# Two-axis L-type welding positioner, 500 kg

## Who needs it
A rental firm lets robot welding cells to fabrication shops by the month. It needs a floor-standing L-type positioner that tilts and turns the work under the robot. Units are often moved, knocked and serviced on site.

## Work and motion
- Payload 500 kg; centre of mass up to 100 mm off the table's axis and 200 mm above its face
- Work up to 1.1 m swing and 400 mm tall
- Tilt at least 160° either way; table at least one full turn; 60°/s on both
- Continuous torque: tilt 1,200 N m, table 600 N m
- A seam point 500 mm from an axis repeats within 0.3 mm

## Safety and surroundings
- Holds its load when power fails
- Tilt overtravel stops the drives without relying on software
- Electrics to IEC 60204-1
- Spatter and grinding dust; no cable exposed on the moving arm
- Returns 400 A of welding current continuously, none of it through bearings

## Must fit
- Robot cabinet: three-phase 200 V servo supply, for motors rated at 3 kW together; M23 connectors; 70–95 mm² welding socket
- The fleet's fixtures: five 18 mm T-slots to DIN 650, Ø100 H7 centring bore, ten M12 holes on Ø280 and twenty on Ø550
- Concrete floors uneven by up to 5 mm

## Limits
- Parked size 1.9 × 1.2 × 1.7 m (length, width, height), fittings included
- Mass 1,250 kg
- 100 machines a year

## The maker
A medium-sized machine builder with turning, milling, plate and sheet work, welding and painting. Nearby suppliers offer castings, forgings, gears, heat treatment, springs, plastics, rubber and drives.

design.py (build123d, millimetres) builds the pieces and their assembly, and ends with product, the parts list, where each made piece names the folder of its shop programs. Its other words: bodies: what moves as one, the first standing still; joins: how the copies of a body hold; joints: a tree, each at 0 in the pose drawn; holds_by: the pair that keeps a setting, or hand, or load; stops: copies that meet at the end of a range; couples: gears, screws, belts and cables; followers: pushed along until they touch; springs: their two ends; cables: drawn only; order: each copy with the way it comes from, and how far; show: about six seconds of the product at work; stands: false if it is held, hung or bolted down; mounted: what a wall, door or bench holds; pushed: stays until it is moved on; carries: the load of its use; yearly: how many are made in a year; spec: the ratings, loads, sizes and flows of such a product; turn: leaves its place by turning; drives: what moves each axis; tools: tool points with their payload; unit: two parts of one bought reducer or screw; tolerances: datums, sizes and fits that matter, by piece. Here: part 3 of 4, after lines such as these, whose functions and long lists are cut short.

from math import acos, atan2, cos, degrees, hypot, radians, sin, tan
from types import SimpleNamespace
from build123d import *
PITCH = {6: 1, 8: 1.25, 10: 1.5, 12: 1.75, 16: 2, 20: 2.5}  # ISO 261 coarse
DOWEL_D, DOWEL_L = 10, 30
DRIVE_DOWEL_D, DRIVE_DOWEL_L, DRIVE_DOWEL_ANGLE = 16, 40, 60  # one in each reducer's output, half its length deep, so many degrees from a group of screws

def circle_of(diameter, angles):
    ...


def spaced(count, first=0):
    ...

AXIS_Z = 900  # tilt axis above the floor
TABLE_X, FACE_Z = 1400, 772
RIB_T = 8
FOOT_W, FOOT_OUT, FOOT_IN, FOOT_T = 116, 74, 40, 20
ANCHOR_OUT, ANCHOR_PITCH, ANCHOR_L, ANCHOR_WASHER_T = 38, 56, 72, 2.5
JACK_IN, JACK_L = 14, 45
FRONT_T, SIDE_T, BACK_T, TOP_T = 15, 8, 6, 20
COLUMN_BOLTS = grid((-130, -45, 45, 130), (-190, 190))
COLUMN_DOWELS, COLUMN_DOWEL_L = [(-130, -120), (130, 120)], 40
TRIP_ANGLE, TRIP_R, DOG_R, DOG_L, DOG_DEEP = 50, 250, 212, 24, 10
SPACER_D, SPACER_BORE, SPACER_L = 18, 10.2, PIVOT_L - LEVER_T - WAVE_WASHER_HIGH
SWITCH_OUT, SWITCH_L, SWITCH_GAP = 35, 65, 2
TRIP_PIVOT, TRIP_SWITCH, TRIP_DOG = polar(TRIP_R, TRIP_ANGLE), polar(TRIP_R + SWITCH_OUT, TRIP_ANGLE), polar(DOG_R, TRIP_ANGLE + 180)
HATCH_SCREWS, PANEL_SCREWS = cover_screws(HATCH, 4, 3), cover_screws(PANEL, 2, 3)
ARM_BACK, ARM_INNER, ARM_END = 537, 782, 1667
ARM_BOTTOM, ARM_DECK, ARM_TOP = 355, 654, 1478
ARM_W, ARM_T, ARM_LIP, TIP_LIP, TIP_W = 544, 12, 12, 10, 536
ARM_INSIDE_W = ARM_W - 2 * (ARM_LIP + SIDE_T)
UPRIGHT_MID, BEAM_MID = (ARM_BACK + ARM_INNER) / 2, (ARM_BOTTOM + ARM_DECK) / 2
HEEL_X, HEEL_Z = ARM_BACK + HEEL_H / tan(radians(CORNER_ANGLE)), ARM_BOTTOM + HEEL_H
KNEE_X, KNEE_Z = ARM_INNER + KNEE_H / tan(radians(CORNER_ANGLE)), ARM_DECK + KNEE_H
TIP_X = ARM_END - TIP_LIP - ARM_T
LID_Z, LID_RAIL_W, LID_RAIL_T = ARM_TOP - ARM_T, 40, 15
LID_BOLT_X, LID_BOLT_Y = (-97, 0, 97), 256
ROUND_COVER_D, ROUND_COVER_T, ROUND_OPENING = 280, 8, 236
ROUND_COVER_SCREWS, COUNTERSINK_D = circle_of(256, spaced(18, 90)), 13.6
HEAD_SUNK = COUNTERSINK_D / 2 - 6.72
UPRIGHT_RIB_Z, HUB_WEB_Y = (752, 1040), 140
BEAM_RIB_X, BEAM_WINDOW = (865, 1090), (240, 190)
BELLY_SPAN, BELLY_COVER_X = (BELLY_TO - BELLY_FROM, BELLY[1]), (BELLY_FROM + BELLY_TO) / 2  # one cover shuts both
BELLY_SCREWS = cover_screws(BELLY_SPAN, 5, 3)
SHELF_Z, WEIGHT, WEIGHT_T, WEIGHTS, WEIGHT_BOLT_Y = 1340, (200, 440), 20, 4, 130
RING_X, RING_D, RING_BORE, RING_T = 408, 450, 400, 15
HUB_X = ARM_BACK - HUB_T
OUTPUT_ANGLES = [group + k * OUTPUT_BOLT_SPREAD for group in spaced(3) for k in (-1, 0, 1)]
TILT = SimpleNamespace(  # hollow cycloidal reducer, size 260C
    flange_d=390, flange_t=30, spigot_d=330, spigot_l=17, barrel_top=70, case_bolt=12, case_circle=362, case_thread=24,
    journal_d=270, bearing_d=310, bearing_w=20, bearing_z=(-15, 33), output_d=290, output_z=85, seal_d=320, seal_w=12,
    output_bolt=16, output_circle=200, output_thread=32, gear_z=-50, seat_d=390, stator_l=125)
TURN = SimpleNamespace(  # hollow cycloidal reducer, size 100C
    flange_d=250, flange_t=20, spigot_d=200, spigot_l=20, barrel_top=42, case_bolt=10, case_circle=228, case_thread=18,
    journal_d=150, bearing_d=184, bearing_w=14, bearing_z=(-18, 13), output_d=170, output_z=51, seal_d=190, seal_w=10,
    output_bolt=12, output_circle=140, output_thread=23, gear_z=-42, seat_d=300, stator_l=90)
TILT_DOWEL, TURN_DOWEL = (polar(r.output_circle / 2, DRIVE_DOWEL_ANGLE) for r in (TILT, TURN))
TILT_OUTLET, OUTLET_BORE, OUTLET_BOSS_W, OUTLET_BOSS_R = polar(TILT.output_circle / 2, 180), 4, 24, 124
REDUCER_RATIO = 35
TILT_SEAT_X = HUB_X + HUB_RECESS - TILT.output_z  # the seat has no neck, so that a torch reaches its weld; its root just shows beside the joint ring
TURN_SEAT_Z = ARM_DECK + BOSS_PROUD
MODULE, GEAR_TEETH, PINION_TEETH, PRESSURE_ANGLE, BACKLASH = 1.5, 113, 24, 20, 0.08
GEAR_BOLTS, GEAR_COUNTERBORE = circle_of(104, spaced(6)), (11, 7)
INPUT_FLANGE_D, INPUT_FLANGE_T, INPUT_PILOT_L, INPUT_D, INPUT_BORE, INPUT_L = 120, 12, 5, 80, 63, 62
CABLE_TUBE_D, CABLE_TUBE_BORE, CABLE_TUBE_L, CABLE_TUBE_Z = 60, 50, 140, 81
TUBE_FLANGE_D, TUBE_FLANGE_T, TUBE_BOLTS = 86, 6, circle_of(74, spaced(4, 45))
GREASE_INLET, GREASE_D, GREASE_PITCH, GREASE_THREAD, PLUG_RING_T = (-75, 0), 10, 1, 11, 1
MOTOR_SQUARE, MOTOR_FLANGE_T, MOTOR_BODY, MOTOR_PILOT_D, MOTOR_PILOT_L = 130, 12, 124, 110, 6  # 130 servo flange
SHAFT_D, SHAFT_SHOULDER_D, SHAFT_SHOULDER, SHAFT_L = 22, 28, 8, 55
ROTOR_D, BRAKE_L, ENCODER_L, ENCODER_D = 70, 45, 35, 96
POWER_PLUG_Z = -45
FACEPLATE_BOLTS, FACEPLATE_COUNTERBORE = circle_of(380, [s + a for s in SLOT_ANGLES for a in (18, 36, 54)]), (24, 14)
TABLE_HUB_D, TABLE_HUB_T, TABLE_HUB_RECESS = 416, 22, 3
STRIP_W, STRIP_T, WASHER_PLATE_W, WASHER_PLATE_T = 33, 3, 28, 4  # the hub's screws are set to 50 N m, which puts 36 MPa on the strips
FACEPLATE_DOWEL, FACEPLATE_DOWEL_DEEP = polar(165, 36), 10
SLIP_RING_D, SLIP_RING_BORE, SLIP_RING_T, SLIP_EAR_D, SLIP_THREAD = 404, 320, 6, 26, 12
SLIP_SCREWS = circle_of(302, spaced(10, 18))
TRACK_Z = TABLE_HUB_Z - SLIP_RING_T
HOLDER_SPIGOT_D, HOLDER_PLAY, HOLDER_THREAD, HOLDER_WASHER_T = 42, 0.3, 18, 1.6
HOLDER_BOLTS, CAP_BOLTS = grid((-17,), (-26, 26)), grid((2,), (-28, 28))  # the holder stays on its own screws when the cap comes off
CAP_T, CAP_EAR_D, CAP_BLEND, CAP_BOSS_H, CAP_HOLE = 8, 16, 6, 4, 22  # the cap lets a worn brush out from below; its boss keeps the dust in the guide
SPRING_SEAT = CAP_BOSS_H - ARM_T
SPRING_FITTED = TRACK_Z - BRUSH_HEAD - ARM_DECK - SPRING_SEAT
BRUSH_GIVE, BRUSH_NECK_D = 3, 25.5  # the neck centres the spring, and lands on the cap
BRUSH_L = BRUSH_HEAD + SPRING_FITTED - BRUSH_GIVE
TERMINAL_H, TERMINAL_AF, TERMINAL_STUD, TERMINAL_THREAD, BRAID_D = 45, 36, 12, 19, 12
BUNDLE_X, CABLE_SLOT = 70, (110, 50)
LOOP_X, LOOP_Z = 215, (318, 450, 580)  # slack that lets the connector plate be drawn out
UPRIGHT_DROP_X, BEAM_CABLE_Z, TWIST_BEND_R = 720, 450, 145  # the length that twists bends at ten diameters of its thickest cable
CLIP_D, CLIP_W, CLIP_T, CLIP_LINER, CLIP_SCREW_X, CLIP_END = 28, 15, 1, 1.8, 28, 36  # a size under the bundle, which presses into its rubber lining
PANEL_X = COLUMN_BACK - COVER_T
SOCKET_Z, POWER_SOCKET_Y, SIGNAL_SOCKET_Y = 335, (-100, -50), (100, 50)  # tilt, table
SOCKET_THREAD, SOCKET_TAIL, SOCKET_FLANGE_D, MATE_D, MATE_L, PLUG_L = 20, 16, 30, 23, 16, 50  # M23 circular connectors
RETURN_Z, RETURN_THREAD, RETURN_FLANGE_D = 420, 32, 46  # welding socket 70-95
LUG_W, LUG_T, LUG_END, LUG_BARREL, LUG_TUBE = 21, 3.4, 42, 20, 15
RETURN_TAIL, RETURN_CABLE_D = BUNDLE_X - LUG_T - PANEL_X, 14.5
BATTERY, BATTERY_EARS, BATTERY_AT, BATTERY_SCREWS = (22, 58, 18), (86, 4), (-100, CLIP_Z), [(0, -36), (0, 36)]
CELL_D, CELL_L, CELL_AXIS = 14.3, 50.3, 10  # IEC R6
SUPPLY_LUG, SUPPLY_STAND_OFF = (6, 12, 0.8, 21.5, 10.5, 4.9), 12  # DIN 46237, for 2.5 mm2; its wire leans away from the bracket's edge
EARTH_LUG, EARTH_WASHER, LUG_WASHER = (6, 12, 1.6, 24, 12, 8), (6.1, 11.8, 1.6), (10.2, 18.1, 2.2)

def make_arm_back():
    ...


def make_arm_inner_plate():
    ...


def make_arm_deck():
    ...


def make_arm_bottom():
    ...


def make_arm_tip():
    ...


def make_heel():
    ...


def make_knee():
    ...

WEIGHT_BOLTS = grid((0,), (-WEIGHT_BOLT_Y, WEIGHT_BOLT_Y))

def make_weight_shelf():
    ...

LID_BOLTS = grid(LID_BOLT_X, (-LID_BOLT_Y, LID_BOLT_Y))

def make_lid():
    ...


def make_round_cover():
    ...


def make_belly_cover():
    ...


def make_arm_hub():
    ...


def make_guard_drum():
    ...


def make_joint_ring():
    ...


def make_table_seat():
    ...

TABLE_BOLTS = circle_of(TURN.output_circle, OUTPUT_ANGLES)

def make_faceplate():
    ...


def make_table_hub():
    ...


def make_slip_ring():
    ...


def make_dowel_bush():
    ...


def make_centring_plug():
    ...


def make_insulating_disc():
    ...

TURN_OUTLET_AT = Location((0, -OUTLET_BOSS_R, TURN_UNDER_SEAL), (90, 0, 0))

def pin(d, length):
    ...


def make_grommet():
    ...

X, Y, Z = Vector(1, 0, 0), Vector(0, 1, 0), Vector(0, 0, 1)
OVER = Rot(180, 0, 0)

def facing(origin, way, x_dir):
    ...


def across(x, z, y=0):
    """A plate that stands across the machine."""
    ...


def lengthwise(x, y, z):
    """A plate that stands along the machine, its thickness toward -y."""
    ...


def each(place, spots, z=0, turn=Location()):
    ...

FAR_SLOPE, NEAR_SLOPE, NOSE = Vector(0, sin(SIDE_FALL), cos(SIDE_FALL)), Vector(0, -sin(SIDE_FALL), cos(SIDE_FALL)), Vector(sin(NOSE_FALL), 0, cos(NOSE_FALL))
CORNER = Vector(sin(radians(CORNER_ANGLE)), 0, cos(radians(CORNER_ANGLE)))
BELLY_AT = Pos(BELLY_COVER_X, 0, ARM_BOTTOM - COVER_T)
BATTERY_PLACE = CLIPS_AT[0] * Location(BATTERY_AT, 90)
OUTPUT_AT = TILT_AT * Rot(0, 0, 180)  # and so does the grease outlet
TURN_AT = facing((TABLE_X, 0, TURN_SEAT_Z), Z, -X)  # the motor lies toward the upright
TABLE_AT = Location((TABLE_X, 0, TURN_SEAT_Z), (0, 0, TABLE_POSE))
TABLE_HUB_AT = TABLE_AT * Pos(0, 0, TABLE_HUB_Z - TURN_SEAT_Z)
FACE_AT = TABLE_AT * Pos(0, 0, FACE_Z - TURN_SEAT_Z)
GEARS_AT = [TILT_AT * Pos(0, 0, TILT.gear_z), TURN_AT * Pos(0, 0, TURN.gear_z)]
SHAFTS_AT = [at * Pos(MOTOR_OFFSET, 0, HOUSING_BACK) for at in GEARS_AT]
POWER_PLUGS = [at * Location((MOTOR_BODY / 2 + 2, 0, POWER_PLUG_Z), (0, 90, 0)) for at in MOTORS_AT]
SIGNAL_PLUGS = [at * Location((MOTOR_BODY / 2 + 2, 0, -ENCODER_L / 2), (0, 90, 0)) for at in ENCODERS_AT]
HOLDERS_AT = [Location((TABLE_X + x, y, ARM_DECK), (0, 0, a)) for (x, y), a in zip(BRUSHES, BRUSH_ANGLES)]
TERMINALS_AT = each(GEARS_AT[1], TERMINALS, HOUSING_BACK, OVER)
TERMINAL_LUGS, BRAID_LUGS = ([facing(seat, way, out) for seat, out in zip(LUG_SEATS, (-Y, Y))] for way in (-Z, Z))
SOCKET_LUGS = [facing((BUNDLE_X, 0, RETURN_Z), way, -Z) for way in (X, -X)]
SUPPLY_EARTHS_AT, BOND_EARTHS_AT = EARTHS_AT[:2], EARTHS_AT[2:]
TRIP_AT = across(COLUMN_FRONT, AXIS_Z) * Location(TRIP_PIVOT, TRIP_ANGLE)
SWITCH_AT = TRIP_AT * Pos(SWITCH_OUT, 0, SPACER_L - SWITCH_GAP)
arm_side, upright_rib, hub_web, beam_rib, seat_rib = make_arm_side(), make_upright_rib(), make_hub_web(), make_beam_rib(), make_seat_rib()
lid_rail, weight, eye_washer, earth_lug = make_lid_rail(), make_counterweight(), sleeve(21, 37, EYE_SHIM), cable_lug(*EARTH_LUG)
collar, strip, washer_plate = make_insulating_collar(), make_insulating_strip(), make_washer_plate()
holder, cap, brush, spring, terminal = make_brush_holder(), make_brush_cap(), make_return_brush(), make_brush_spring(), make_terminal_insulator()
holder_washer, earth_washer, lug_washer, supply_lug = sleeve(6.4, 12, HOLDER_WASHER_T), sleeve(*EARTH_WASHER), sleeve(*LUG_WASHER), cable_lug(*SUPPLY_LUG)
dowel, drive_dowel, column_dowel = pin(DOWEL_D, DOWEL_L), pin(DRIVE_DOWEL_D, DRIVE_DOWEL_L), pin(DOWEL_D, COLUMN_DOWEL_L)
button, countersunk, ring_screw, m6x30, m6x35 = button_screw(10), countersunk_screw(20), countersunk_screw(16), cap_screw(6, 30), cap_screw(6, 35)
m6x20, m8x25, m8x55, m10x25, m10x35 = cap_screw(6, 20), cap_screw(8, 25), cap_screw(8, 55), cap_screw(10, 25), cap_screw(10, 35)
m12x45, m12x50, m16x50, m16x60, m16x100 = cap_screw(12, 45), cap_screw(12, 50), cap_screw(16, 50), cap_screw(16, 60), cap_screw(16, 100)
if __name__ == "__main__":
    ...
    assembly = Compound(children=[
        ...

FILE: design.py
        across(ARM_BACK, AXIS_Z) * make_arm_back(),  # Arm back-1
        across(ARM_INNER - ARM_T, AXIS_Z) * make_arm_inner_plate(),  # Arm inner plate-1
        Pos(TABLE_X, 0, ARM_DECK - ARM_T) * make_arm_deck(),  # Arm deck-1
        Pos(BELLY_COVER_X, 0, ARM_BOTTOM) * make_arm_bottom(),  # Arm bottom-1
        across(TIP_X, BEAM_MID) * make_arm_tip(),  # Arm tip-1
        facing((ARM_BACK, 0, HEEL_Z), CORNER, -Y) * make_heel(),  # Heel-1
        facing(Vector(ARM_INNER, 0, KNEE_Z) - CORNER * ARM_T, CORNER, -Y) * make_knee(),  # Knee-1
        *[lengthwise(ARM_BACK, y, ARM_BOTTOM) * arm_side for y in (-ARM_INSIDE_W / 2, ARM_INSIDE_W / 2 + SIDE_T)],  # Arm side
        *[Pos(UPRIGHT_MID, 0, z) * upright_rib for z in UPRIGHT_RIB_Z],  # Upright rib
        Pos(UPRIGHT_DROP_X, 0, UPRIGHT_RIB_Z[0]) * make_grommet(),  # Grommet-1
        *[lengthwise(UPRIGHT_MID, y, UPRIGHT_RIB_Z[0] + RIB_T) * hub_web for y in (-HUB_WEB_Y, HUB_WEB_Y + RIB_T)],  # Hub web
        *[across(x, BEAM_MID) * beam_rib for x in BEAM_RIB_X],  # Beam rib
        *[Location((TABLE_X, 0, ARM_DECK - ARM_T), (0, 0, a)) * across(-ARM_T / 2, 0, TURN.seat_d / 2) * seat_rib for a in (180, 0)],  # Seat rib
        TURN_AT * make_table_seat(),  # Table seat-1
        OUTPUT_AT * Pos(0, 0, HUB_X - TILT_SEAT_X) * make_arm_hub(),  # Arm hub-1
        facing((RING_X + RING_T, 0, AXIS_Z), X, Z) * make_guard_drum(),  # Guard drum-1
        across(RING_X, AXIS_Z) * make_joint_ring(),  # Joint ring-1
        across(RING_X, AXIS_Z) * Pos(*TRIP_DOG, DOG_DEEP - DOG_L) * pin(DOWEL_D, DOG_L),  # Overtravel dog-1
        *[place * m16x60 for place in each(OUTPUT_AT, circle_of(TILT.output_circle, OUTPUT_ANGLES), ARM_BACK - TILT_SEAT_X)],  # Hub screw
        OUTPUT_AT * Pos(*TILT_DOWEL, TILT.output_z - DRIVE_DOWEL_L / 2) * drive_dowel,  # Hub dowel-1
        Pos(UPRIGHT_MID, 0, SHELF_Z) * make_weight_shelf(),  # Weight shelf-1
        *[Pos(UPRIGHT_MID, 0, SHELF_Z + WEIGHT_T * (k + 1)) * weight for k in range(WEIGHTS)],  # Counterweight
        *[place * m16x100 for place in each(Pos(UPRIGHT_MID, 0), WEIGHT_BOLTS, SHELF_Z + WEIGHT_T * (WEIGHTS + 1))],  # Weight screw
        *[Location((UPRIGHT_MID, side * LID_BOLT_Y, LID_Z - LID_RAIL_T), (0, 0, 90 + 90 * side)) * lid_rail for side in (-1, 1)],  # Lid rail
        Pos(UPRIGHT_MID, 0, LID_Z) * make_lid(),  # Lid-1
        *[place * m10x25 for place in each(Pos(UPRIGHT_MID, 0), LID_BOLTS, ARM_TOP)],  # Lid screw
        across(ARM_INNER, AXIS_Z) * make_round_cover(),  # Round cover-1
        *[place * countersunk for place in each(across(ARM_INNER, AXIS_Z), ROUND_COVER_SCREWS, ROUND_COVER_T - HEAD_SUNK)],  # Round cover screw
        BELLY_AT * make_belly_cover(),  # Belly cover-1
        *[place * button for place in each(BELLY_AT, BELLY_SCREWS, 0, OVER)],  # Belly cover screw
        *[at * holder for at in HOLDERS_AT],  # Brush holder
        *[at * Pos(0, 0, -ARM_T - CAP_T) * cap for at in HOLDERS_AT],  # Brush cap
        *[place * holder_washer for at in HOLDERS_AT for place in each(at, HOLDER_BOLTS, -ARM_T, OVER)],  # Holder washer
        *[place * m6x30 for at in HOLDERS_AT for place in each(at, HOLDER_BOLTS, -ARM_T - HOLDER_WASHER_T, OVER)],  # Holder screw
        *[place * holder_washer for at in HOLDERS_AT for place in each(at, CAP_BOLTS, -ARM_T - CAP_T, OVER)],  # Brush cap washer
        *[place * m6x35 for at in HOLDERS_AT for place in each(at, CAP_BOLTS, -ARM_T - CAP_T - HOLDER_WASHER_T, OVER)],  # Brush cap screw
        *[at * Pos(0, 0, SPRING_SEAT) * spring for at in HOLDERS_AT],  # Brush spring
        *[at * Pos(0, 0, TRACK_Z - ARM_DECK) * brush for at in HOLDERS_AT],  # Return brush
        *[at * terminal for at in TERMINALS_AT],  # Terminal insulator

        TABLE_AT * Pos(0, 0, TURN.output_z) * make_insulating_disc(),  # Insulating disc-1
        TABLE_HUB_AT * make_table_hub(),  # Table hub-1
        TABLE_HUB_AT * OVER * make_slip_ring(),  # Slip ring-1
        *[place * ring_screw for place in each(TABLE_HUB_AT * OVER, SLIP_SCREWS, SLIP_RING_T - HEAD_SUNK)],  # Slip ring screw
        TABLE_AT * Pos(*TURN_DOWEL, TURN.output_z - DRIVE_DOWEL_L / 2) * drive_dowel,  # Table dowel-1
        TABLE_AT * Pos(*TURN_DOWEL, TURN.output_z) * make_dowel_bush(),  # Dowel bush-1
        TABLE_HUB_AT * Pos(*FACEPLATE_DOWEL) * dowel,  # Faceplate dowel-1
        *[place * collar for place in each(TABLE_AT, TABLE_BOLTS, TURN.output_z)],  # Insulating collar
        *[TABLE_HUB_AT * Location((0, 0, TABLE_HUB_T), (0, 0, a)) * strip for a in spaced(3)],  # Insulating strip
        *[TABLE_HUB_AT * Location((0, 0, TABLE_HUB_T + STRIP_T), (0, 0, a)) * washer_plate for a in spaced(3)],  # Washer plate
        *[place * m12x50 for place in each(TABLE_HUB_AT, TABLE_BOLTS, TABLE_HUB_T + STRIP_T + WASHER_PLATE_T)],  # Table hub screw
        TABLE_HUB_AT * Pos(0, 0, TABLE_HUB_T) * make_centring_plug(),  # Centring plug-1
        FACE_AT * make_faceplate(),  # Faceplate-1
        *[place * m12x45 for place in each(FACE_AT, FACEPLATE_BOLTS, -FACEPLATE_COUNTERBORE[1])],  # Faceplate screw
    ])


# ---------------------------------------------------------------- the product
OLIVE, GREY, BLACK = "#7d812d paint", "#3e3e3e paint", "#161616 paint"
S235, GEAR_STEEL, LAMINATE = "mild steel S235", "case-hardening steel 16MnCr5", "phenolic laminate"
TILT_REDUCER = "hollow cycloidal reducer size 260C, 35 to 1, 2550 N m, with angular contact main bearings for a tilting moment of 12740 N m, and a grease outlet in its output"
TURN_REDUCER = "hollow cycloidal reducer size 100C, 35 to 1, 980 N m, with angular contact main bearings for a tilting moment of 2450 N m, and a grease outlet in its case"
TILT_MOTOR = "AC servo motor 200 V 2 kW 2000 rpm, 130 flange, keyed shaft 22 x 55 with oil seal, absolute encoder and 24 V spring brake 16 N m"
TURN_MOTOR = "AC servo motor 200 V 1 kW 2000 rpm, 130 flange, keyed shaft 22 x 55 with oil seal, absolute encoder and 24 V spring brake 12 N m"
GEAR_BEARING = "deep groove ball bearing 61816, 80 x 100 x 10, 13 kN"


def made(names, finish, material=S235, **more):
    return {name: {"folder": name.lower().replace(" ", "_"), "material": material, "finish": finish, **more} for name in names}


def standard(size, *names, finish="blackened steel"):
    return {name: {"bought": size, "finish": finish} for name in names}


def unit(bought, grams, finish, material="steel", threads=()):
    return {"bought": bought, "grams": grams, "finish": finish, "material": material, "threads": list(threads)}


def thread(d, start, end, male=False, pitch=None):
    return {"male": male, "d": d, "pitch": pitch or PITCH[d], "from": list(start), "to": list(end)}


def tapped(spots, d, top, depth):
    return [thread(d, (x, y, top), (x, y, top - depth)) for x, y in spots]


def drive_pieces(axis, r, reducer, motor, reducer_grams, motor_grams):
    socket = lambda z: [thread(MATE_D, (MOTOR_BODY / 2 + 2, 0, z), (MOTOR_BODY / 2 + 2 + MATE_L, 0, z), True, 1)]
    output_threads = tapped(circle_of(r.output_circle, OUTPUT_ANGLES), r.output_bolt, r.output_z, r.output_thread) + tapped(TUBE_BOLTS, 6, r.gear_z + CABLE_TUBE_Z, 16)
    outlet = Pos(*TILT_OUTLET, r.output_z) if r is TILT else TURN_OUTLET_AT
    outlet_thread = [thread(GREASE_D, outlet.position, (outlet * Pos(0, 0, -GREASE_THREAD)).position, pitch=GREASE_PITCH)]
    return {
        f"{axis} reducer case": unit(reducer, reducer_grams[0], "#2b2b2b paint", "ductile iron", outlet_thread * (r is TURN)),
        f"{axis} reducer output": unit(reducer, reducer_grams[1], "ground steel", threads=output_threads + outlet_thread * (r is TILT)),
        f"{axis} reducer input": unit(reducer, reducer_grams[2], "ground steel", threads=tapped(GEAR_BOLTS, 6, INPUT_FLANGE_T, INPUT_FLANGE_T)),
        f"{axis} main bearing": unit(reducer, reducer_grams[3], "ground steel", "bearing steel"),
        f"{axis} output seal": unit(f"rotary shaft seal {r.output_d} x {r.seal_d} x {r.seal_w}, type A, nbr", reducer_grams[4], "black rubber", "rubber"),
        f"{axis} motor stator": unit(motor, motor_grams[0], "black paint", threads=socket(POWER_PLUG_Z)),
        f"{axis} motor rotor": unit(motor, motor_grams[1], "ground steel", threads=tapped([(0, 0)], 6, SHAFT_L, 19)),
        f"{axis} motor brake": unit(motor, motor_grams[2], "black paint"),
        f"{axis} motor encoder": unit(motor, motor_grams[3], "#b02018 plastic", "aluminium", socket(-ENCODER_L / 2)),
    }


def some(name, last, first=1):
    return [f"{name}-{k}" for k in range(first, last + 1)]

def one(*names, k=1):
    return [f"{name}-{k}" for name in names]


def set_of(name, count, k):
    """The copies that belong to the k-th drive."""
    return some(name, count * k, count * (k - 1) + 1)


def fixed_drive(axis, k):
    return [*one(*(f"{axis} {n}" for n in ("reducer case", "output seal", "case O-ring", "motor stator", "motor brake", "motor encoder"))),
            *some(f"{axis} main bearing", 2), *some(f"{axis} case screw", 12), *set_of("Housing screw", 7, k), *set_of("Motor screw", 4, k),
            *one("Gear housing", "Housing O-ring", "Gear bearing outer ring", "Gear bearing balls", "Tube seal", "Grease nipple", "Motor O-ring", "Power plug", "Signal plug", k=k)]


def output_side(axis, k):
    return [f"{axis} reducer output-1", *one("Cable tube", "Tube O-ring", k=k), *set_of("Tube screw", 4, k)]


def input_side(axis, k):
    return [f"{axis} reducer input-1", *one("Centre gear", "Gear bearing inner ring", k=k), *set_of("Gear screw", 6, k)]


def rotor_side(axis, k):
    return [f"{axis} motor rotor-1", *one("Pinion", "Pinion key", "Shaft end washer", "Draw bolt with thread lock", k=k)]


def seat_sizes(face, *seats):
    """A piece lies on that face; the first of its round seats is its register, and the others may name the zone that holds their axes."""
    features = [{"at": list(at), "size": size, "ra": 1.6, **({"position": zone[0]} if zone else {})} for at, size, *zone in seats]
    return {"general": "ISO 2768-mK", "datums": [list(face), list(seats[0][0])], "features": features}


def welds(first, *others):
    return [[first, other, "weld"] for other in others]


def put(copies, way=None, travel=60):
    step = {"put": [copies] if isinstance(copies, str) else list(copies)}
    return step if way is None else {**step, "from": list(way), "travel": travel}


def reach_in(copies, *moves):
    """Through a service opening; the moves lead from the place outward."""
    return {**put(copies), "path": [list(move) for move in moves]}


def group(name, *steps):
    return {"group": name, "steps": list(steps)}


def drive_steps(axis, k, out, sideways, motor_travel):
    """The reducer goes into its seat from the output side, with the centre gear on it; housing and motor follow from behind."""
    return [
        group(f"{axis} reducer",
              put([*one(*(f"{axis} reducer {n}" for n in ("case", "output", "input"))), *some(f"{axis} main bearing", 2)]),
              put(f"{axis} output seal-1", out), put(f"{axis} case O-ring-1", -out),
              group(f"{axis} tube", put(f"Cable tube-{k}"), put(f"Tube O-ring-{k}", -out, 150)),
              put(f"@{axis} tube", out, 210), put(set_of("Tube screw", 4, k), out, 90),
              put(f"Centre gear-{k}", -out), put(set_of("Gear screw", 6, k), -out),
              put(one("Gear bearing outer ring", "Gear bearing inner ring", "Gear bearing balls", k=k), -out)),
        put(f"@{axis} reducer", out, 160), put(some(f"{axis} case screw", 12), out, 90),
        group(f"{axis} gear housing",
              put(f"Gear housing-{k}"), put(f"Housing O-ring-{k}", out), put(f"Grease nipple-{k}", -out)),
        put(f"@{axis} gear housing", -out, 400), put(set_of("Housing screw", 7, k), -out, 400), put(f"Tube seal-{k}", -out, 400),
        group(f"{axis} motor",
              put(one(*(f"{axis} motor {n}" for n in ("stator", "rotor", "brake", "encoder")))), put(f"Motor O-ring-{k}", out),
              put(f"Pinion key-{k}", sideways, 20), put(f"Pinion-{k}", out), put(f"Shaft end washer-{k}", out), put(f"Draw bolt with thread lock-{k}", out)),
        put(f"@{axis} motor", -out, motor_travel), put(set_of("Motor screw", 4, k), -out, 400),
    ]


def cable(d, finish, *corners):
    """A cable through (body, point) corners, each rounded to three and a half diameters, or to the radius that it names."""
    points = [Vector(corner[1]) for corner in corners]
    ways = [(b - a).normalized() for a, b in zip(points, points[1:])]
    through = [(corners[0][0], points[0], ways[0])]
    for (body, _, *radius), point, before, after in zip(corners[1:], points[1:], ways, ways[1:]):
        reach = max([3.5 * d, *radius]) * tan(radians(before.get_angle(after) / 2))
        through += [(body, point - before * reach, before), (body, point + after * reach, after)]
    through.append((corners[-1][0], points[-1], ways[-1]))
    return {"d": d, "finish": finish, "through": [[body, [round(v, 2) for v in point], [round(v, 4) for v in way]] for body, point, way in through]}


def on(body, *points):
    return [(body, point) for point in points]


def bundle(beside, y, fork=130):
    """A cable's corners in the bundle, so far to the left of its middle: round the slack loop, up the column, along the tilt axis, down the upright and along the beam to its fork."""
    low, turn, high = LOOP_Z
    middle = [Vector(x, y, z) for x, z in ((BUNDLE_X, RETURN_Z), (BUNDLE_X, low), (LOOP_X, low), (LOOP_X, turn), (BUNDLE_X, high), (BUNDLE_X, AXIS_Z),
                                           (UPRIGHT_DROP_X, AXIS_Z), (UPRIGHT_DROP_X, BEAM_CABLE_Z), (BEAM_RIB_X[0] + fork, BEAM_CABLE_Z), (TABLE_X, BEAM_CABLE_Z))]
    lefts = [(b - a).normalized().cross(Y) for a, b in zip(middle, middle[1:])]
    corners = [point + (a + b) * (beside / (1 + a.dot(b))) for point, a, b in zip(middle[1:], lefts, lefts[1:])]
    radii = [3.5 * RETURN_CABLE_D] * 4 + [TWIST_BEND_R] * 3 + [3.5 * RETURN_CABLE_D]
    return list(zip(["frame"] * 5 + ["arm"] * 3, corners, radii))


def tip(place, x=0, z=0):
    return (place * Pos(x, 0, z)).position


def braid(body, holder, lug):
    """From the brush, with a bow that feeds its wear, to its terminal."""
    top, bow, end = tip(holder, z=TRACK_Z - BRUSH_L - ARM_DECK), tip(lug, BRAID_OUT, LUG_TUBE / 2), tip(lug, LUG_END, LUG_TUBE / 2)
    return cable(BRAID_D, "black rubber", (body, top), *on("arm", (top.X, top.Y, BRAID_Z), (bow.X, bow.Y, BRAID_Z), bow, end))


def tail(y, dy=0, dz=0):
    return Vector(PANEL_X + SOCKET_TAIL, y + dy, SOCKET_Z + dz)


tilt_power, turn_power, tilt_signal, turn_signal = (tip(at, z=PLUG_L) for at in POWER_PLUGS + SIGNAL_PLUGS)
near_lug, far_lug = ([tip(at, LUG_END + lead, LUG_TUBE / 2) for lead in (55, 0)] for at in TERMINAL_LUGS)
front_lug, rear_lug = (tip(at, LUG_END, LUG_TUBE / 2) for at in SOCKET_LUGS)
supply_earths = [tip(at, SUPPLY_LUG[3], SUPPLY_LUG[5] / 2) for at in SUPPLY_EARTHS_AT]
column_earth, arm_earth = (tip(at, EARTH_LUG[3], EARTH_LUG[5] / 2) for at in BOND_EARTHS_AT)
battery_ends = [tip(BATTERY_PLACE * Pos(0, y), -BATTERY[0] / 2, CELL_AXIS) for y in (CELL_L / 2, -CELL_L / 2)]
switch_end = tip(SWITCH_AT, z=-SWITCH_L)
RETURN_Y, POWER_Y, SIGNAL_Y, BOND_Y = 2.4, -9.2, 10.9, -8.6  # how the cables nest in their clamps
RETURN_BESIDE, POWER_BESIDE, BOND_BESIDE = 7.3, -2.1, 7.2
DROP_X, SWITCH_DROP_X, BOND_X, MOTOR_SIDE_X, BRAID_OUT, BRAID_Z = 160, 275, 975, 1220, 160, 605
BRUSH_BODIES = [(1, "near brush", HOLDERS_AT[0]), (2, "far brush", HOLDERS_AT[1])]
ARM_WRAP = one("Arm back", "Heel", "Arm bottom", "Arm tip", "Arm deck", "Knee", "Arm inner plate")

product = {
    "name": "Two-axis L-type welding positioner robot, 500 kg",
    "yearly": 100,
    "pieces": {
        **made(["Base deck", "Column pad", "Base rear plate", "Bulkhead", "Base rail", "Cross tube", "Fork pocket", "Side skirt", "Nose skirt", "Side slope", "Nose slope"], GREY),
        **made(["Foot gusset", "Floor pad"], BLACK),
        **made(["Foot plate"], BLACK, threads=tapped([(0, JACK_IN)], 16, FOOT_T, FOOT_T)),
        **made(["Column front"], OLIVE, threads=[thread(12, (*TRIP_SWITCH, 0), (*TRIP_SWITCH, FRONT_T), pitch=1)]),
        **made(["Column side", "Column top", "Column foot", "Column rib", "Column back", "Tilt seat", "Column cover", "Connector plate", "Cable bracket",
                "Arm back", "Arm inner plate", "Arm deck", "Arm bottom", "Arm tip", "Heel", "Knee", "Arm side", "Upright rib", "Hub web", "Beam rib", "Seat rib", "Table seat",
                "Arm hub", "Guard drum", "Joint ring", "Weight shelf", "Lid rail", "Lid", "Round cover", "Belly cover"], OLIVE),
        **made(["Counterweight", "Gear housing", "Table hub", "Washer plate", "Trip lever", "Lever spacer"], "blackened steel"),
        **made(["Faceplate", "Centring plug"], "blackened steel", "steel C45"),
        **made(["Cable tube"], "ground steel", "steel C45"),
        **made(["Centre gear", "Pinion"], "ground steel", GEAR_STEEL),
        **made(["Insulating disc", "Insulating collar", "Insulating strip", "Dowel bush", "Brush cap"], "#7a4a22 plastic", LAMINATE),
        **made(["Brush holder"], "#1c1a18 plastic", LAMINATE, threads=tapped(HOLDER_BOLTS + CAP_BOLTS, 6, HOLDER_THREAD, HOLDER_THREAD)),
        **made(["Slip ring"], "brass", "brass C260"),
        **made(["Tube liner"], "black plastic", "PA6"),
        **made(["Brush spring"], "bright steel", "spring steel"),
        **drive_pieces("Tilt", TILT, TILT_REDUCER, TILT_MOTOR, (23000, 36500, 1600, 3600, 180), (7000, 2700, 1600, 400)),
        **drive_pieces("Table", TURN, TURN_REDUCER, TURN_MOTOR, (6500, 9600, 1600, 900, 90), (4600, 1700, 1400, 400)),
        "Gear bearing outer ring": unit(GEAR_BEARING, 70, "ground steel", "bearing steel"),
        "Gear bearing inner ring": unit(GEAR_BEARING, 63, "ground steel", "bearing steel"),
        "Gear bearing balls": unit(GEAR_BEARING, 19, "bright steel", "bearing steel"),
        "Tube seal": unit("rotary shaft seal 60 x 80 x 8, type A, nbr", 39, "black rubber", "rubber"),
        **standard("ORING 325x3", "Tilt case O-ring", finish="black rubber"),
        **standard("ORING 195x3", "Table case O-ring", finish="black rubber"),
        **standard("ORING 259x3", "Housing O-ring", finish="black rubber"),
        **standard("ORING 110x2", "Motor O-ring", finish="black rubber"),
        **standard("ORING 57x2", "Tube O-ring", finish="black rubber"),
        "Pinion key": unit("parallel key DIN6885 A 6 x 6 x 40, steel C45", 11, "bright steel", "steel C45"),
        "Shaft end washer": unit("thick washer 6.4 x 30 x 3, steel", 16, "blackened steel"),
        "Grease nipple": unit("grease nipple M10x1, DIN 71412 A, straight", 6, "zinc steel", threads=[thread(GREASE_D, (0, 0, -5.5), (0, 0, 0), True, GREASE_PITCH)]),
        "Vent plug": unit("screw plug DIN908 M10x1, steel, hexagon socket 5", 7, "zinc steel", threads=[thread(GREASE_D, (0, 0, -8), (0, 0, 0), True, GREASE_PITCH)]),
        "Plug ring": unit("flat sealing ring DIN 7603 10 x 14 x 1, copper, for M10", 0.64, "copper", "copper, annealed"),
        "Lever pivot screw": unit("shoulder screw 10 x 25, M8, ISO 7379, 12.9, with thread lock", 30, "blackened steel", threads=[thread(8, (0, 0, -2.8), (0, 0, -13), True)]),
        "Lever wave washer": unit("crest-to-crest wave spring washer 10.5 x 13.5, three turns of 0.23 strip in 17-7PH, for 10 mm shaft, 8 N/mm, 5 mm free", 0.3, "bright steel", "spring steel"),
        "Lifting eye": unit("eye bolt DIN580 M20, 1200 kg, steel C15E, zinc-plated", 419, "zinc steel", threads=[thread(20, (0, 0, -30), (0, 0, 0), True)]),
        "Anchor stud": unit("chemical anchor stud M12, class 8.8, drawn above the floor only", 64, "blackened steel", threads=[thread(12, (0, 0, 0), (0, 0, ANCHOR_L), True)]),
        **standard("ISO7089 M20", "Eye washer", finish="zinc steel"),
        **standard("ISO7089 M16", "Column washer", finish="zinc steel"),
        **standard("ISO7089 M12", "Anchor washer"),
        **standard("ISO7089 M6", "Holder washer", "Brush cap washer", finish="zinc steel"),
        **standard("ISO4032 M12", "Anchor nut"),
        **standard(f"ISO4026 M16x{JACK_L}", "Jack screw"),
        **standard("ISO4035 M16", "Jack lock nut"),
        **standard(f"ISO2338 {DOWEL_D}x{DOG_L}", "Overtravel dog", finish="ground steel"),
        **standard(f"ISO2338 {DOWEL_D}x{DOWEL_L}", "Faceplate dowel", finish="ground steel"),
        **standard(f"ISO2338 {DOWEL_D}x{COLUMN_DOWEL_L}", "Column dowel", finish="ground steel"),
        **standard(f"ISO2338 {DRIVE_DOWEL_D}x{DRIVE_DOWEL_L}", "Hub dowel", "Table dowel", finish="ground steel"),
        # Screws in the column's foot, the drives, the arm and the table are set with a medium thread lock, which isn't drawn
        **standard("ISO7380 M6x10", "Column cover screw", "Connector plate screw", "Belly cover screw", "Battery screw", "Earth screw", "Clip screw"),
        **standard("ISO10642 M6x20", "Round cover screw"),
        **standard("ISO10642 M6x16", "Slip ring screw"),
        **standard("ISO4762 M6x20", "Tube screw", "Gear screw", "Draw bolt with thread lock"),
        **standard("ISO4762 M6x30", "Holder screw"),
        **standard("ISO4762 M6x35", "Brush cap screw"),
        **standard("ISO4762 M8x25", "Motor screw"),
        **standard("ISO4762 M8x55", "Housing screw"),
        **standard("ISO4762 M10x16", "Frame earth screw", finish="zinc steel"),
        **standard("ISO4762 M10x25", "Lid screw", "Lug screw", finish="zinc steel"),
        **standard("ISO4762 M10x35", "Table case screw"),
        **standard("ISO4762 M12x45", "Faceplate screw"),
        **standard("ISO4762 M12x50", "Tilt case screw", "Table hub screw"),
        **standard("ISO4762 M16x50", "Column screw"),
        **standard("ISO4762 M16x60", "Hub screw"),
        **standard("ISO4762 M16x100", "Weight screw"),
        **standard("ISO4035 M20x1.5", "Socket nut", finish="nickel"),
        **standard("ISO4035 M12x1", "Switch nut", finish="nickel"),
        **{f"{kind} socket": unit(f"M23 circular panel socket, keyed, {rating}", 60, "nickel", "brass", [thread(SOCKET_THREAD, (0, 0, -SOCKET_TAIL), (0, 0, 0), True, 1.5)])
           for kind, rating in (("Power", "6 pins, 630 V 30 A"), ("Signal", "12 pins, 160 V 7 A"))},
        **{f"{kind} plug": unit(f"M23 circular cable plug, keyed, {rating}", 110, "nickel", "brass", [thread(MATE_D, (0, 0, 0), (0, 0, MATE_L), pitch=1)])
           for kind, rating in (("Power", "6 pins, 630 V 30 A"), ("Signal", "12 pins, 160 V 7 A"))},
        "Return socket": unit("insulated welding panel socket 70-95, 500 A", 230, "black plastic", "brass",
                              [thread(RETURN_THREAD, (0, 0, -24), (0, 0, 0), True, 1.5), thread(10, (0, 0, -RETURN_TAIL), (0, 0, 22 - RETURN_TAIL))]),
        "Return socket nut": unit("panel nut M32 x 1.5, brass", 35, "nickel", "brass", [thread(RETURN_THREAD, (0, 0, 0), (0, 0, 8), pitch=1.5)]),
        "Return lug": unit("tubular copper cable lug 70 mm2, M10", 28, "tin", "copper"),
        "Return brush": unit("copper-graphite welding brush 36 x 55, 85% copper, 250 A, with a sleeved 70 mm2 braid and a wear line", 260, "copper", "copper-graphite"),
        "Terminal insulator": unit("busbar insulator 36 x 45, 1 kV, M10 stud and insert, glass polyester", 110, "#a02818 plastic", "glass polyester",
                                   [thread(10, (0, 0, -TERMINAL_STUD), (0, 0, 0), True), *tapped([(0, 0)], 10, TERMINAL_H, TERMINAL_THREAD)]),
        "Supply earth lug": unit("insulated copper earth lug 2.5 mm2, M6, DIN 46237", 1.15, "tin", "copper"),
        "Earth lug": unit("tubular copper earth lug 16 mm2, M6", 6, "tin", "copper"),
        "Earth washer": unit("spring lock washer M6, DIN 127 B, 6.1 x 11.8 x 1.6", 1, "zinc steel"),
        **{name: unit("spring lock washer M10, DIN 127 B, 10.2 x 18.1 x 2.2", 3, "zinc steel") for name in ("Lug washer", "Frame earth washer")},
        "Battery holder": unit("battery holder 1 x AA with spring clip, 0.1 A fuse, blocking diode and two keyed leads", 25, "black plastic", "ABS"),
        "Encoder cell": unit("primary cell ER14505, size AA, 3.6 V 2.4 Ah", 18, "#5a2a8a plastic"),
        "Overtravel switch": unit("inductive safety proximity switch M12 x 1, flush, 24 V, range 4 mm, on while covered", 45, "nickel", "brass", [thread(12, (0, 0, 10 - SWITCH_L), (0, 0, 0), True, 1)]),
        "Cable clip": unit(f"long-leg cable clamp for a {CLIP_D} mm bundle, rubber-lined steel, M6", 22, "zinc steel"),
        "Grommet": unit("rubber grommet for a 64 mm hole, 64 x 52, 8 mm panel", 28, "black rubber", "rubber"),
    },
    "bodies": {
        "frame": fixed_drive("Tilt", 1),
        "arm": [*ARM_WRAP, *one("Table seat", "Arm hub", "Guard drum", "Joint ring", "Overtravel dog", "Hub dowel", "Weight shelf", "Lid", "Round cover", "Belly cover", "Tube liner", "Grommet"),
                *(copy for name in ("Arm side", "Upright rib", "Hub web", "Beam rib", "Seat rib", "Lid rail", "Weight screw", "Brush holder", "Brush cap", "Brush spring",
                                    "Terminal insulator", "Plug ring", "Vent plug") for copy in some(name, 2)),
                *(copy for name in ("Holder washer", "Holder screw", "Brush cap washer", "Brush cap screw") for copy in some(name, 4)),
                *one("Cable bracket", "Cable clip", "Clip screw", "Earth lug", k=2), *one("Earth washer", "Earth screw", k=4),
                *some("Return lug", 6, 3), *some("Lug washer", 3, 2), *some("Lug screw", 3, 2),
                *some("Hub screw", 9), *some("Counterweight", WEIGHTS), *some("Lid screw", len(LID_BOLTS)),
                *some("Round cover screw", len(ROUND_COVER_SCREWS)), *some("Belly cover screw", len(BELLY_SCREWS)),
                *output_side("Tilt", 1), *fixed_drive("Table", 2)],
        "table": [*one("Faceplate", "Table hub", "Insulating disc", "Centring plug", "Slip ring", "Table dowel", "Dowel bush", "Faceplate dowel"),
                  *some("Insulating collar", 9), *some("Insulating strip", 3), *some("Washer plate", 3), *some("Slip ring screw", len(SLIP_SCREWS)),
                  *some("Table hub screw", 9), *some("Faceplate screw", len(FACEPLATE_BOLTS)), *output_side("Table", 2)],
        "trip lever": ["Trip lever-1"],
        "tilt gear": input_side("Tilt", 1),
        "tilt rotor": rotor_side("Tilt", 1),
        "table gear": input_side("Table", 2),
        "table rotor": rotor_side("Table", 2),
        **{name: [f"Return brush-{k}"] for k, name, _ in BRUSH_BODIES},
    },
    # MAG fillet and corner welds, with every outer edge broken before painting; beads and broken edges aren't drawn
    "joins": [
        *welds("Base deck-1", "Column pad-1", "Base rear plate-1", *some("Bulkhead", 3), *some("Side slope", 2), "Nose slope-1"),
        *(weld for k in (1, 2) for weld in welds(f"Base rail-{k}", "Base rear plate-1", *some("Bulkhead", 3), "Cross tube-1", f"Side skirt-{k}", *set_of("Foot plate", 2, k))),
        *(weld for k in (1, 2) for weld in welds(f"Side skirt-{k}", f"Side slope-{k}", "Nose skirt-1", "Base rear plate-1", *set_of("Foot gusset", 4, k))),
        *(weld for k in (1, 2) for weld in welds(f"Side slope-{k}", "Nose slope-1", "Base rear plate-1", *some("Bulkhead", 3))),
        *welds("Column pad-1", "Base rear plate-1", "Bulkhead-1"),
        *(weld for k in (1, 2) for weld in welds(f"Fork pocket-{k}", *some("Base rail", 2), *some("Side skirt", 2), *some("Side slope", 2))),
        *welds("Nose skirt-1", "Nose slope-1", "Cross tube-1"),
        *(weld for k in range(1, 5) for weld in welds(f"Foot plate-{k}", *set_of("Foot gusset", 2, k))),
        *welds("Column front-1", "Tilt seat-1", "Column foot-1", "Column top-1", *some("Column rib", 2), *some("Column side", 2)),
        *(weld for k in (1, 2) for weld in welds(f"Column side-{k}", "Column foot-1", "Column top-1", "Column back-1", *some("Column rib", 2))),
        *welds("Column back-1", "Column foot-1", "Column top-1", *some("Column rib", 2)),
        *welds("Column rib-1", "Cable bracket-1"),
        *([a, b, "weld"] for a, b in zip(ARM_WRAP, ARM_WRAP[1:])),
        *(weld for k in (1, 2) for weld in welds(f"Arm side-{k}", *ARM_WRAP, f"Lid rail-{k}", f"Seat rib-{k}")),
        *welds("Arm side-1", *some("Beam rib", 2), *some("Upright rib", 2), "Weight shelf-1"),
        *(weld for plate in one("Arm back", "Arm inner plate") for weld in welds(plate, *some("Upright rib", 2), *some("Hub web", 2), "Weight shelf-1", *some("Lid rail", 2))),
        *(weld for plate in one("Arm deck", "Arm bottom") for weld in welds(plate, *some("Beam rib", 2))),
        *welds("Table seat-1", "Arm deck-1", *some("Seat rib", 2)),
        *welds("Arm hub-1", "Arm back-1", "Guard drum-1"),
        *welds("Guard drum-1", "Joint ring-1"),
        *welds("Beam rib-1", "Cable bracket-2"),
        ["Encoder cell-1", "Battery holder-1", "clamp"],
        ["Centring plug-1", "Table hub-1", "press"],
        ["Dowel bush-1", "Table hub-1", "press"],
        ["Tube liner-1", "Cable tube-1", "glue"],
        ["Grommet-1", "Upright rib-1", "snap"],
        # The m6 dowels in their H7 holes, and the lip seals with their oversize rubber cases, are drawn at nominal size
        *([dowel, "Column foot-1", "press"] for dowel in some("Column dowel", 2)),
        ["Hub dowel-1", "Tilt reducer output-1", "press"],
        ["Table dowel-1", "Table reducer output-1", "press"],
        ["Faceplate dowel-1", "Table hub-1", "press"],
        ["Overtravel dog-1", "Joint ring-1", "press"],
        *([f"{axis} output seal-1", f"{axis} reducer case-1", "press"] for axis in ("Tilt", "Table")),
        *([f"Tube seal-{k}", f"Gear housing-{k}", "press"] for k in (1, 2)),
        *([f"Gear bearing inner ring-{k}", f"Centre gear-{k}", "press"] for k in (1, 2)),
        *([f"Gear bearing outer ring-{k}", f"Gear housing-{k}", "glue"] for k in (1, 2)),  # a retaining compound that lets the housing be drawn off
    ],
    "joints": [
        {"name": "tilt", "type": "hinge", "on": "frame", "moves": "arm", "at": [TILT_SEAT_X, 0, AXIS_Z], "axis": [1, 0, 0], "range": [-180, 180]},  # the controller's limits
        {"name": "turn", "type": "hinge", "on": "arm", "moves": "table", "at": [TABLE_X, 0, TURN_SEAT_Z], "axis": [0, 0, 1], "range": [-360, 360]},
        {"name": "tilt gear", "type": "hinge", "on": "frame", "moves": "tilt gear", "at": list(tip(GEARS_AT[0])), "axis": [1, 0, 0]},
        {"name": "tilt rotor", "type": "hinge", "on": "frame", "moves": "tilt rotor", "at": list(tip(SHAFTS_AT[0])), "axis": [1, 0, 0]},
        {"name": "table gear", "type": "hinge", "on": "arm", "moves": "table gear", "at": list(tip(GEARS_AT[1])), "axis": [0, 0, 1]},
        {"name": "table rotor", "type": "hinge", "on": "arm", "moves": "table rotor", "at": list(tip(SHAFTS_AT[1])), "axis": [0, 0, 1]},
        {"name": "trip lever", "type": "hinge", "on": "frame", "moves": "trip lever", "at": list(tip(TRIP_AT, z=SPACER_L)), "axis": [1, 0, 0], "holds_by": one("Lever wave washer", "Trip lever")},
        # As a brush wears, it rises past the end of this range
        *({"name": name, "type": "slide", "on": "arm", "moves": name, "at": list(tip(at)), "axis": [0, 0, 1], "range": [-BRUSH_GIVE, 0]} for _, name, at in BRUSH_BODIES),
    ],
    "stops": [{"joint": name, "at": end, "between": [f"Return brush-{k}", other]}
              for k, name, _ in BRUSH_BODIES for end, other in ((-BRUSH_GIVE, f"Brush cap-{k}"), (0, "Slip ring-1"))],
    "followers": [{"joint": "trip lever", "between": one("Trip lever", "Overtravel dog"), "pushed": True}],
    "springs": [{"copy": f"Brush spring-{k}", "from": ["arm", list(tip(at, z=SPRING_SEAT))], "to": [name, list(tip(at, z=SPRING_SEAT + SPRING_FITTED))]}
                for k, name, at in BRUSH_BODIES],
    "couples": [
        {"follows": "tilt gear", "drive": "tilt", "ratio": -REDUCER_RATIO, "between": one("Tilt reducer input", "Tilt reducer output"), "unit": True},
        {"follows": "tilt rotor", "drive": "tilt gear", "ratio": -GEAR_TEETH / PINION_TEETH, "between": one("Pinion", "Centre gear")},
        {"follows": "table gear", "drive": "turn", "ratio": -REDUCER_RATIO, "between": one("Table reducer input", "Table reducer output"), "unit": True},
        {"follows": "table rotor", "drive": "table gear", "ratio": -GEAR_TEETH / PINION_TEETH, "between": one("Pinion", "Centre gear", k=2)},
    ],
    "drives": [  # 9.55 and 4.77 N m at the motors, 165 to 1, 80% efficient; a limit of 10.6 N m at the table's motor holds its peak
        {"joint": "tilt", "by": one("Tilt motor stator", "Tilt motor rotor"), "rated": 1259, "peak": 3700, "speed": 70, "brake": True},
        {"joint": "turn", "by": one("Table motor stator", "Table motor rotor"), "rated": 629, "peak": 1750, "speed": 70, "brake": True},
    ],
    # The work's centre may lie 128 off the table's axis, which the table's rated torque sets; the tilt bearings then carry 8,600 of their 12,740 N m.
    "tools": [{"on": "Faceplate-1", "at": [TABLE_X, 0, FACE_Z], "payload_kg": 500}],
    # Supply: all rails come from the robot's cabinet, which holds their breakers and fuses; its stop button and the locking switch on the cell's gate act on its safety circuit, which cuts both amplifiers and drops both brakes.
    #   3 x 200 V, 11 A (33 A peak): amplifier 1 - power socket 1 - 4 x 2.5 mm2 - tilt motor
    #   3 x 200 V, 6 A (13 A peak, at the torque limit): amplifier 2 - power socket 2 - 4 x 1.5 mm2 through the tilt axis - table motor
    #   24 V, 0.9 A each: brake outputs 1 and 2 - a pair in each power cable - the motors' brakes
    #   5 V, 0.2 A each: encoder inputs 1 and 2 - signal sockets 1 and 2 - the encoders and the windings' thermistors
    #   3.6 V: encoder cell - fuse and diode in its holder - a two-core lead to each signal socket
    #   24 V, 20 mA: safety input - signal socket 1 - overtravel switch; it is on over the whole range, and a tripped lever or a broken lead cuts both drives
    #   Earth: both power sockets, whose shells earth their plate - 2.5 mm2 each - earth screws 1 and 2 in the column; earth screw 3 - 16 mm2 through the tilt axis - earth screw 4 in the arm;
    #          a core in each power cable to the motor's case; the frame earth screw behind the base takes the cell's 70 mm2 bond, for stray welding current;
    #          the table is insulated, and earthed with the work through the welding return
    #   Welding return, 500 A: faceplate - table hub - slip ring - two brushes and their braids - two terminals - 2 x 70 mm2 through the tilt axis - return socket
    # The cables through the tilt axis are torsion grade, for 180 degrees a metre: they take half a turn either way on 1.3 m between the two clamps,
    # and slide in the liner and the grommet on the way. Each cable is drawn without its cores
    "cables": [
        cable(13, "orange rubber", *on("frame", tail(POWER_SOCKET_Y[0]), (tilt_power.X, POWER_SOCKET_Y[0], SOCKET_Z), (tilt_power.X, POWER_SOCKET_Y[0], 520),
                                       (tilt_power.X, -180, 700), (tilt_power.X, -180, tilt_power.Z), tilt_power)),
        cable(8, "green rubber", *on("frame", tail(SIGNAL_SOCKET_Y[0]), (tilt_signal.X, SIGNAL_SOCKET_Y[0], SOCKET_Z), (tilt_signal.X, SIGNAL_SOCKET_Y[0], 400),
                                     (tilt_signal.X, -160, 430), (tilt_signal.X, -160, tilt_signal.Z), tilt_signal)),
        cable(11, "orange rubber", *on("frame", tail(POWER_SOCKET_Y[1]), *((LOOP_X, POWER_SOCKET_Y[1], z) for z in (SOCKET_Z, LOOP_Z[1]))),
              *bundle(POWER_BESIDE, POWER_Y)[3:], *on("arm", turn_power - X * 80, turn_power)),
        cable(8, "green rubber", *on("frame", tail(SIGNAL_SOCKET_Y[1]), *((LOOP_X, SIGNAL_SOCKET_Y[1], z) for z in (SOCKET_Z, LOOP_Z[1]))),
              *bundle(0, SIGNAL_Y)[3:], *on("arm", turn_signal + Vector(-75, SIGNAL_Y, 24), turn_signal - X * 30, turn_signal)),
        *(cable(RETURN_CABLE_D, "black rubber", ("frame", start), *bundle(side * RETURN_BESIDE, RETURN_Y),
                *on("arm", (BEAM_RIB_X[1], side * 40, BEAM_CABLE_Z + side * 25), (MOTOR_SIDE_X, lead.Y, lead.Z), lead, end))
          for start, side, (lead, end) in ((rear_lug, -1, near_lug), (front_lug, 1, far_lug))),
        *(braid(name, holder, lug) for (_, name, holder), lug in zip(BRUSH_BODIES, BRAID_LUGS)),
        cable(4, "grey rubber", *on("frame", tail(SIGNAL_SOCKET_Y[0], 6), *((SWITCH_DROP_X, SIGNAL_SOCKET_Y[0] + 6, z) for z in (SOCKET_Z, switch_end.Z)),
                                    (SWITCH_DROP_X, switch_end.Y, switch_end.Z), switch_end)),
        *(cable(3, "red rubber", *on("frame", tail(y, -7), (DROP_X, y - 7, SOCKET_Z), (DROP_X, end.Y, LOOP_Z[1]), (end.X, end.Y, LOOP_Z[2]), end)) for y, end in zip(SIGNAL_SOCKET_Y, battery_ends)),
        *(cable(3.5, "#9ac020 rubber", *on("frame", tail(y, dz=8.5), (DROP_X, y, SOCKET_Z + 14), (DROP_X, end.Y, LOOP_Z[1]), (end.X - SUPPLY_STAND_OFF, end.Y, LOOP_Z[2]), end))
          for y, end in zip(POWER_SOCKET_Y, supply_earths)),
        cable(7.5, "#9ac020 rubber", *on("frame", column_earth, (column_earth.X, column_earth.Y, LOOP_Z[2]), (BUNDLE_X - BOND_BESIDE, BOND_Y, LOOP_Z[2])),
              *bundle(BOND_BESIDE, BOND_Y)[4:7], *on("arm", (BOND_X, BOND_Y, BEAM_CABLE_Z + BOND_BESIDE), (BOND_X, arm_earth.Y, arm_earth.Z), arm_earth)),
    ],
    # Stress relief, machining and paint come between a weldment's last plate and its first screw; cables are drawn in before
    # their clamps and plugs are closed, and both drives are greased before the covers go on; the steps name pieces only
    "order": [
        put(some("Floor pad", 4)),
        group("frame",
              put("Base deck-1"), put("Column pad-1", -Z), put("Base rear plate-1", -Z), put(some("Bulkhead", 3), -Z), put(some("Base rail", 2), -Z, 80), put("Cross tube-1", -Z, 80),
              put(some("Fork pocket", 2), Y, 950),
              put("Side skirt-1", -Y), put("Side skirt-2", Y), put("Nose skirt-1", X),
              put("Side slope-1", NEAR_SLOPE), put("Side slope-2", FAR_SLOPE), put("Nose slope-1", NOSE),
              put(some("Foot plate", 4), -Z), put(some("Foot gusset", 4), -Y, 90), put(some("Foot gusset", 8, 5), Y, 90),
              group("column",
                    put("Column front-1"), put("Tilt seat-1", X, 80), put("Column foot-1", -X), put("Column top-1", -X), put(some("Column rib", 2), -X),
                    put("Cable bracket-1", Z), put("Column side-1", -Y), put("Column side-2", Y), put("Column back-1", -X),
                    put(some("Eye washer", 2), Z), put(some("Lifting eye", 2), Z)),
              put("@column", Z),  # its screws and dowels go in through the connector plate's opening
              *(reach_in(some(name, len(COLUMN_BOLTS))[k::2], 110 * Z, 100 * way, -400 * X) for name in ("Column washer", "Column screw") for k, way in enumerate((Y, -Y))),
              reach_in(some("Column dowel", 2), 110 * Z, -400 * X),
              put("Frame earth washer-1", -X), put("Frame earth screw-1", -X),
              put(some("Jack screw", 4), Z, 80), put(some("Jack lock nut", 4), Z, 80)),
        put("@frame", Z, 80), *(put(some(name, 8), Z, 80) for name in ("Anchor stud", "Anchor washer", "Anchor nut")),
        *drive_steps("Tilt", 1, X, Z, 400), put(one("Power plug", "Signal plug"), -Y, 20),
        *(put(copy, X, 260) for copy in one("Tube liner", "Plug ring", "Vent plug", "Overtravel switch", "Switch nut", "Lever spacer", "Trip lever", "Lever wave washer", "Lever pivot screw")),
        group("arm",
              put("Arm back-1"), put("Arm hub-1", -X), put("Guard drum-1", -X), put("Joint ring-1", -X),
              put([*some("Upright rib", 2), "Weight shelf-1"], X), put(some("Hub web", 2), X, 230), put("Arm side-1", -Y),
              put("Arm inner plate-1", X), put("Heel-1", -CORNER), put("Arm bottom-1", -Z), put(some("Beam rib", 2), Z, 300), put("Cable bracket-2", X), put("Arm tip-1", X),
              group("deck", put("Arm deck-1"), put("Table seat-1", -Z), put(some("Seat rib", 2), -Z)),
              put("@deck", Z, 130), put("Knee-1", Y, 560), put("Arm side-2", Y), put(some("Lid rail", 2), Z),
              put("Overtravel dog-1", -X), reach_in("Grommet-1", 130 * Z, 110 * X),
              *drive_steps("Table", 2, Z, -X, 400), put(one("Power plug", "Signal plug", k=2), -X, 20),
              put("Plug ring-2", Y), put("Vent plug-2", Y), put(some("Brush holder", 2), Z), *(put(some(name, 4), -Z, 330) for name in ("Holder washer", "Holder screw")),
              group("table hub", put("Table hub-1"), put(one("Centring plug", "Faceplate dowel"), Z), put("Slip ring-1", -Z), put(some("Slip ring screw", len(SLIP_SCREWS)), -Z)),
              put("Table dowel-1", Z), put("Insulating disc-1", Z), put("@table hub", Z), put("Dowel bush-1", Z),
              put(some("Insulating collar", 9), Z), put(some("Insulating strip", 3), Z), put(some("Washer plate", 3), Z),
              put(some("Table hub screw", 9), Z), put("Faceplate-1", Z), put(some("Faceplate screw", len(FACEPLATE_BOLTS)), Z),
              *(put(some(name, 2), -Z, 370) for name in ("Return brush", "Brush spring", "Brush cap")), *(put(some(name, 4), -Z, 330) for name in ("Brush cap washer", "Brush cap screw")),
              *(put(copies, -Z, 250) for copies in (some("Terminal insulator", 2), some("Return lug", 6, 5), some("Return lug", 4, 3), some("Lug washer", 3, 2), some("Lug screw", 3, 2))),
              *(put(copy, -Z, 150) for copy in one("Cable clip", "Clip screw", "Earth lug", k=2) + one("Earth washer", "Earth screw", k=4))),
        put("@arm", X, 120), put("Hub dowel-1", X, 330), put(some("Hub screw", 9), X, 330),
        reach_in([*some("Supply earth lug", 2), "Earth lug-1"], -20 * X, 40 * Z, -100 * X),
        *(put(copies, -X, 100) for copies in ("Cable clip-1", "Clip screw-1", some("Earth washer", 3), some("Earth screw", 3), "Battery holder-1", some("Battery screw", 2), "Encoder cell-1")),
        group("connector plate",
              put("Connector plate-1"), put([*some("Power socket", 2), *some("Signal socket", 2), "Return socket-1"], -X, 70), put([*some("Socket nut", 4), "Return socket nut-1"], X, 70),
              put("Return lug-2", X), put("Return lug-1", X), put("Lug washer-1", X), put("Lug screw-1", X)),
        put("@connector plate", -X, 90), put(some("Connector plate screw", len(PANEL_SCREWS)), -X),
        *(put(weight, Z, 130) for weight in some("Counterweight", WEIGHTS)), put(some("Weight screw", 2), Z, 130),
        put("Lid-1", Z), put(some("Lid screw", len(LID_BOLTS)), Z),
        put("Round cover-1", X), put(some("Round cover screw", len(ROUND_COVER_SCREWS)), X, 30),
        put("Belly cover-1", -Z, 20), put(some("Belly cover screw", len(BELLY_SCREWS)), -Z, 20),
        put("Column cover-1", -X), put(some("Column cover screw", len(HATCH_SCREWS)), -X),
    ],
    "show": [
        {"move": {"tilt": 45, "turn": 30}, "seconds": 1},
        {"move": {"turn": 130}, "seconds": 1.5, "steady": True},
        {"move": {"tilt": 135, "turn": 190}, "seconds": 1.5},
        {"move": {"tilt": -50, "turn": 40}, "seconds": 3},
        {"move": {"tilt": 0, "turn": 0}, "seconds": 1},
    ],
    "stands": False,
    "mounted": [*some("Floor pad", 4), *some("Anchor stud", 8)],  # the studs are bonded 110 deep in the concrete, and drawn only above it
    "carries": [{"on": ["Faceplate-1"], "newtons": 4905}],
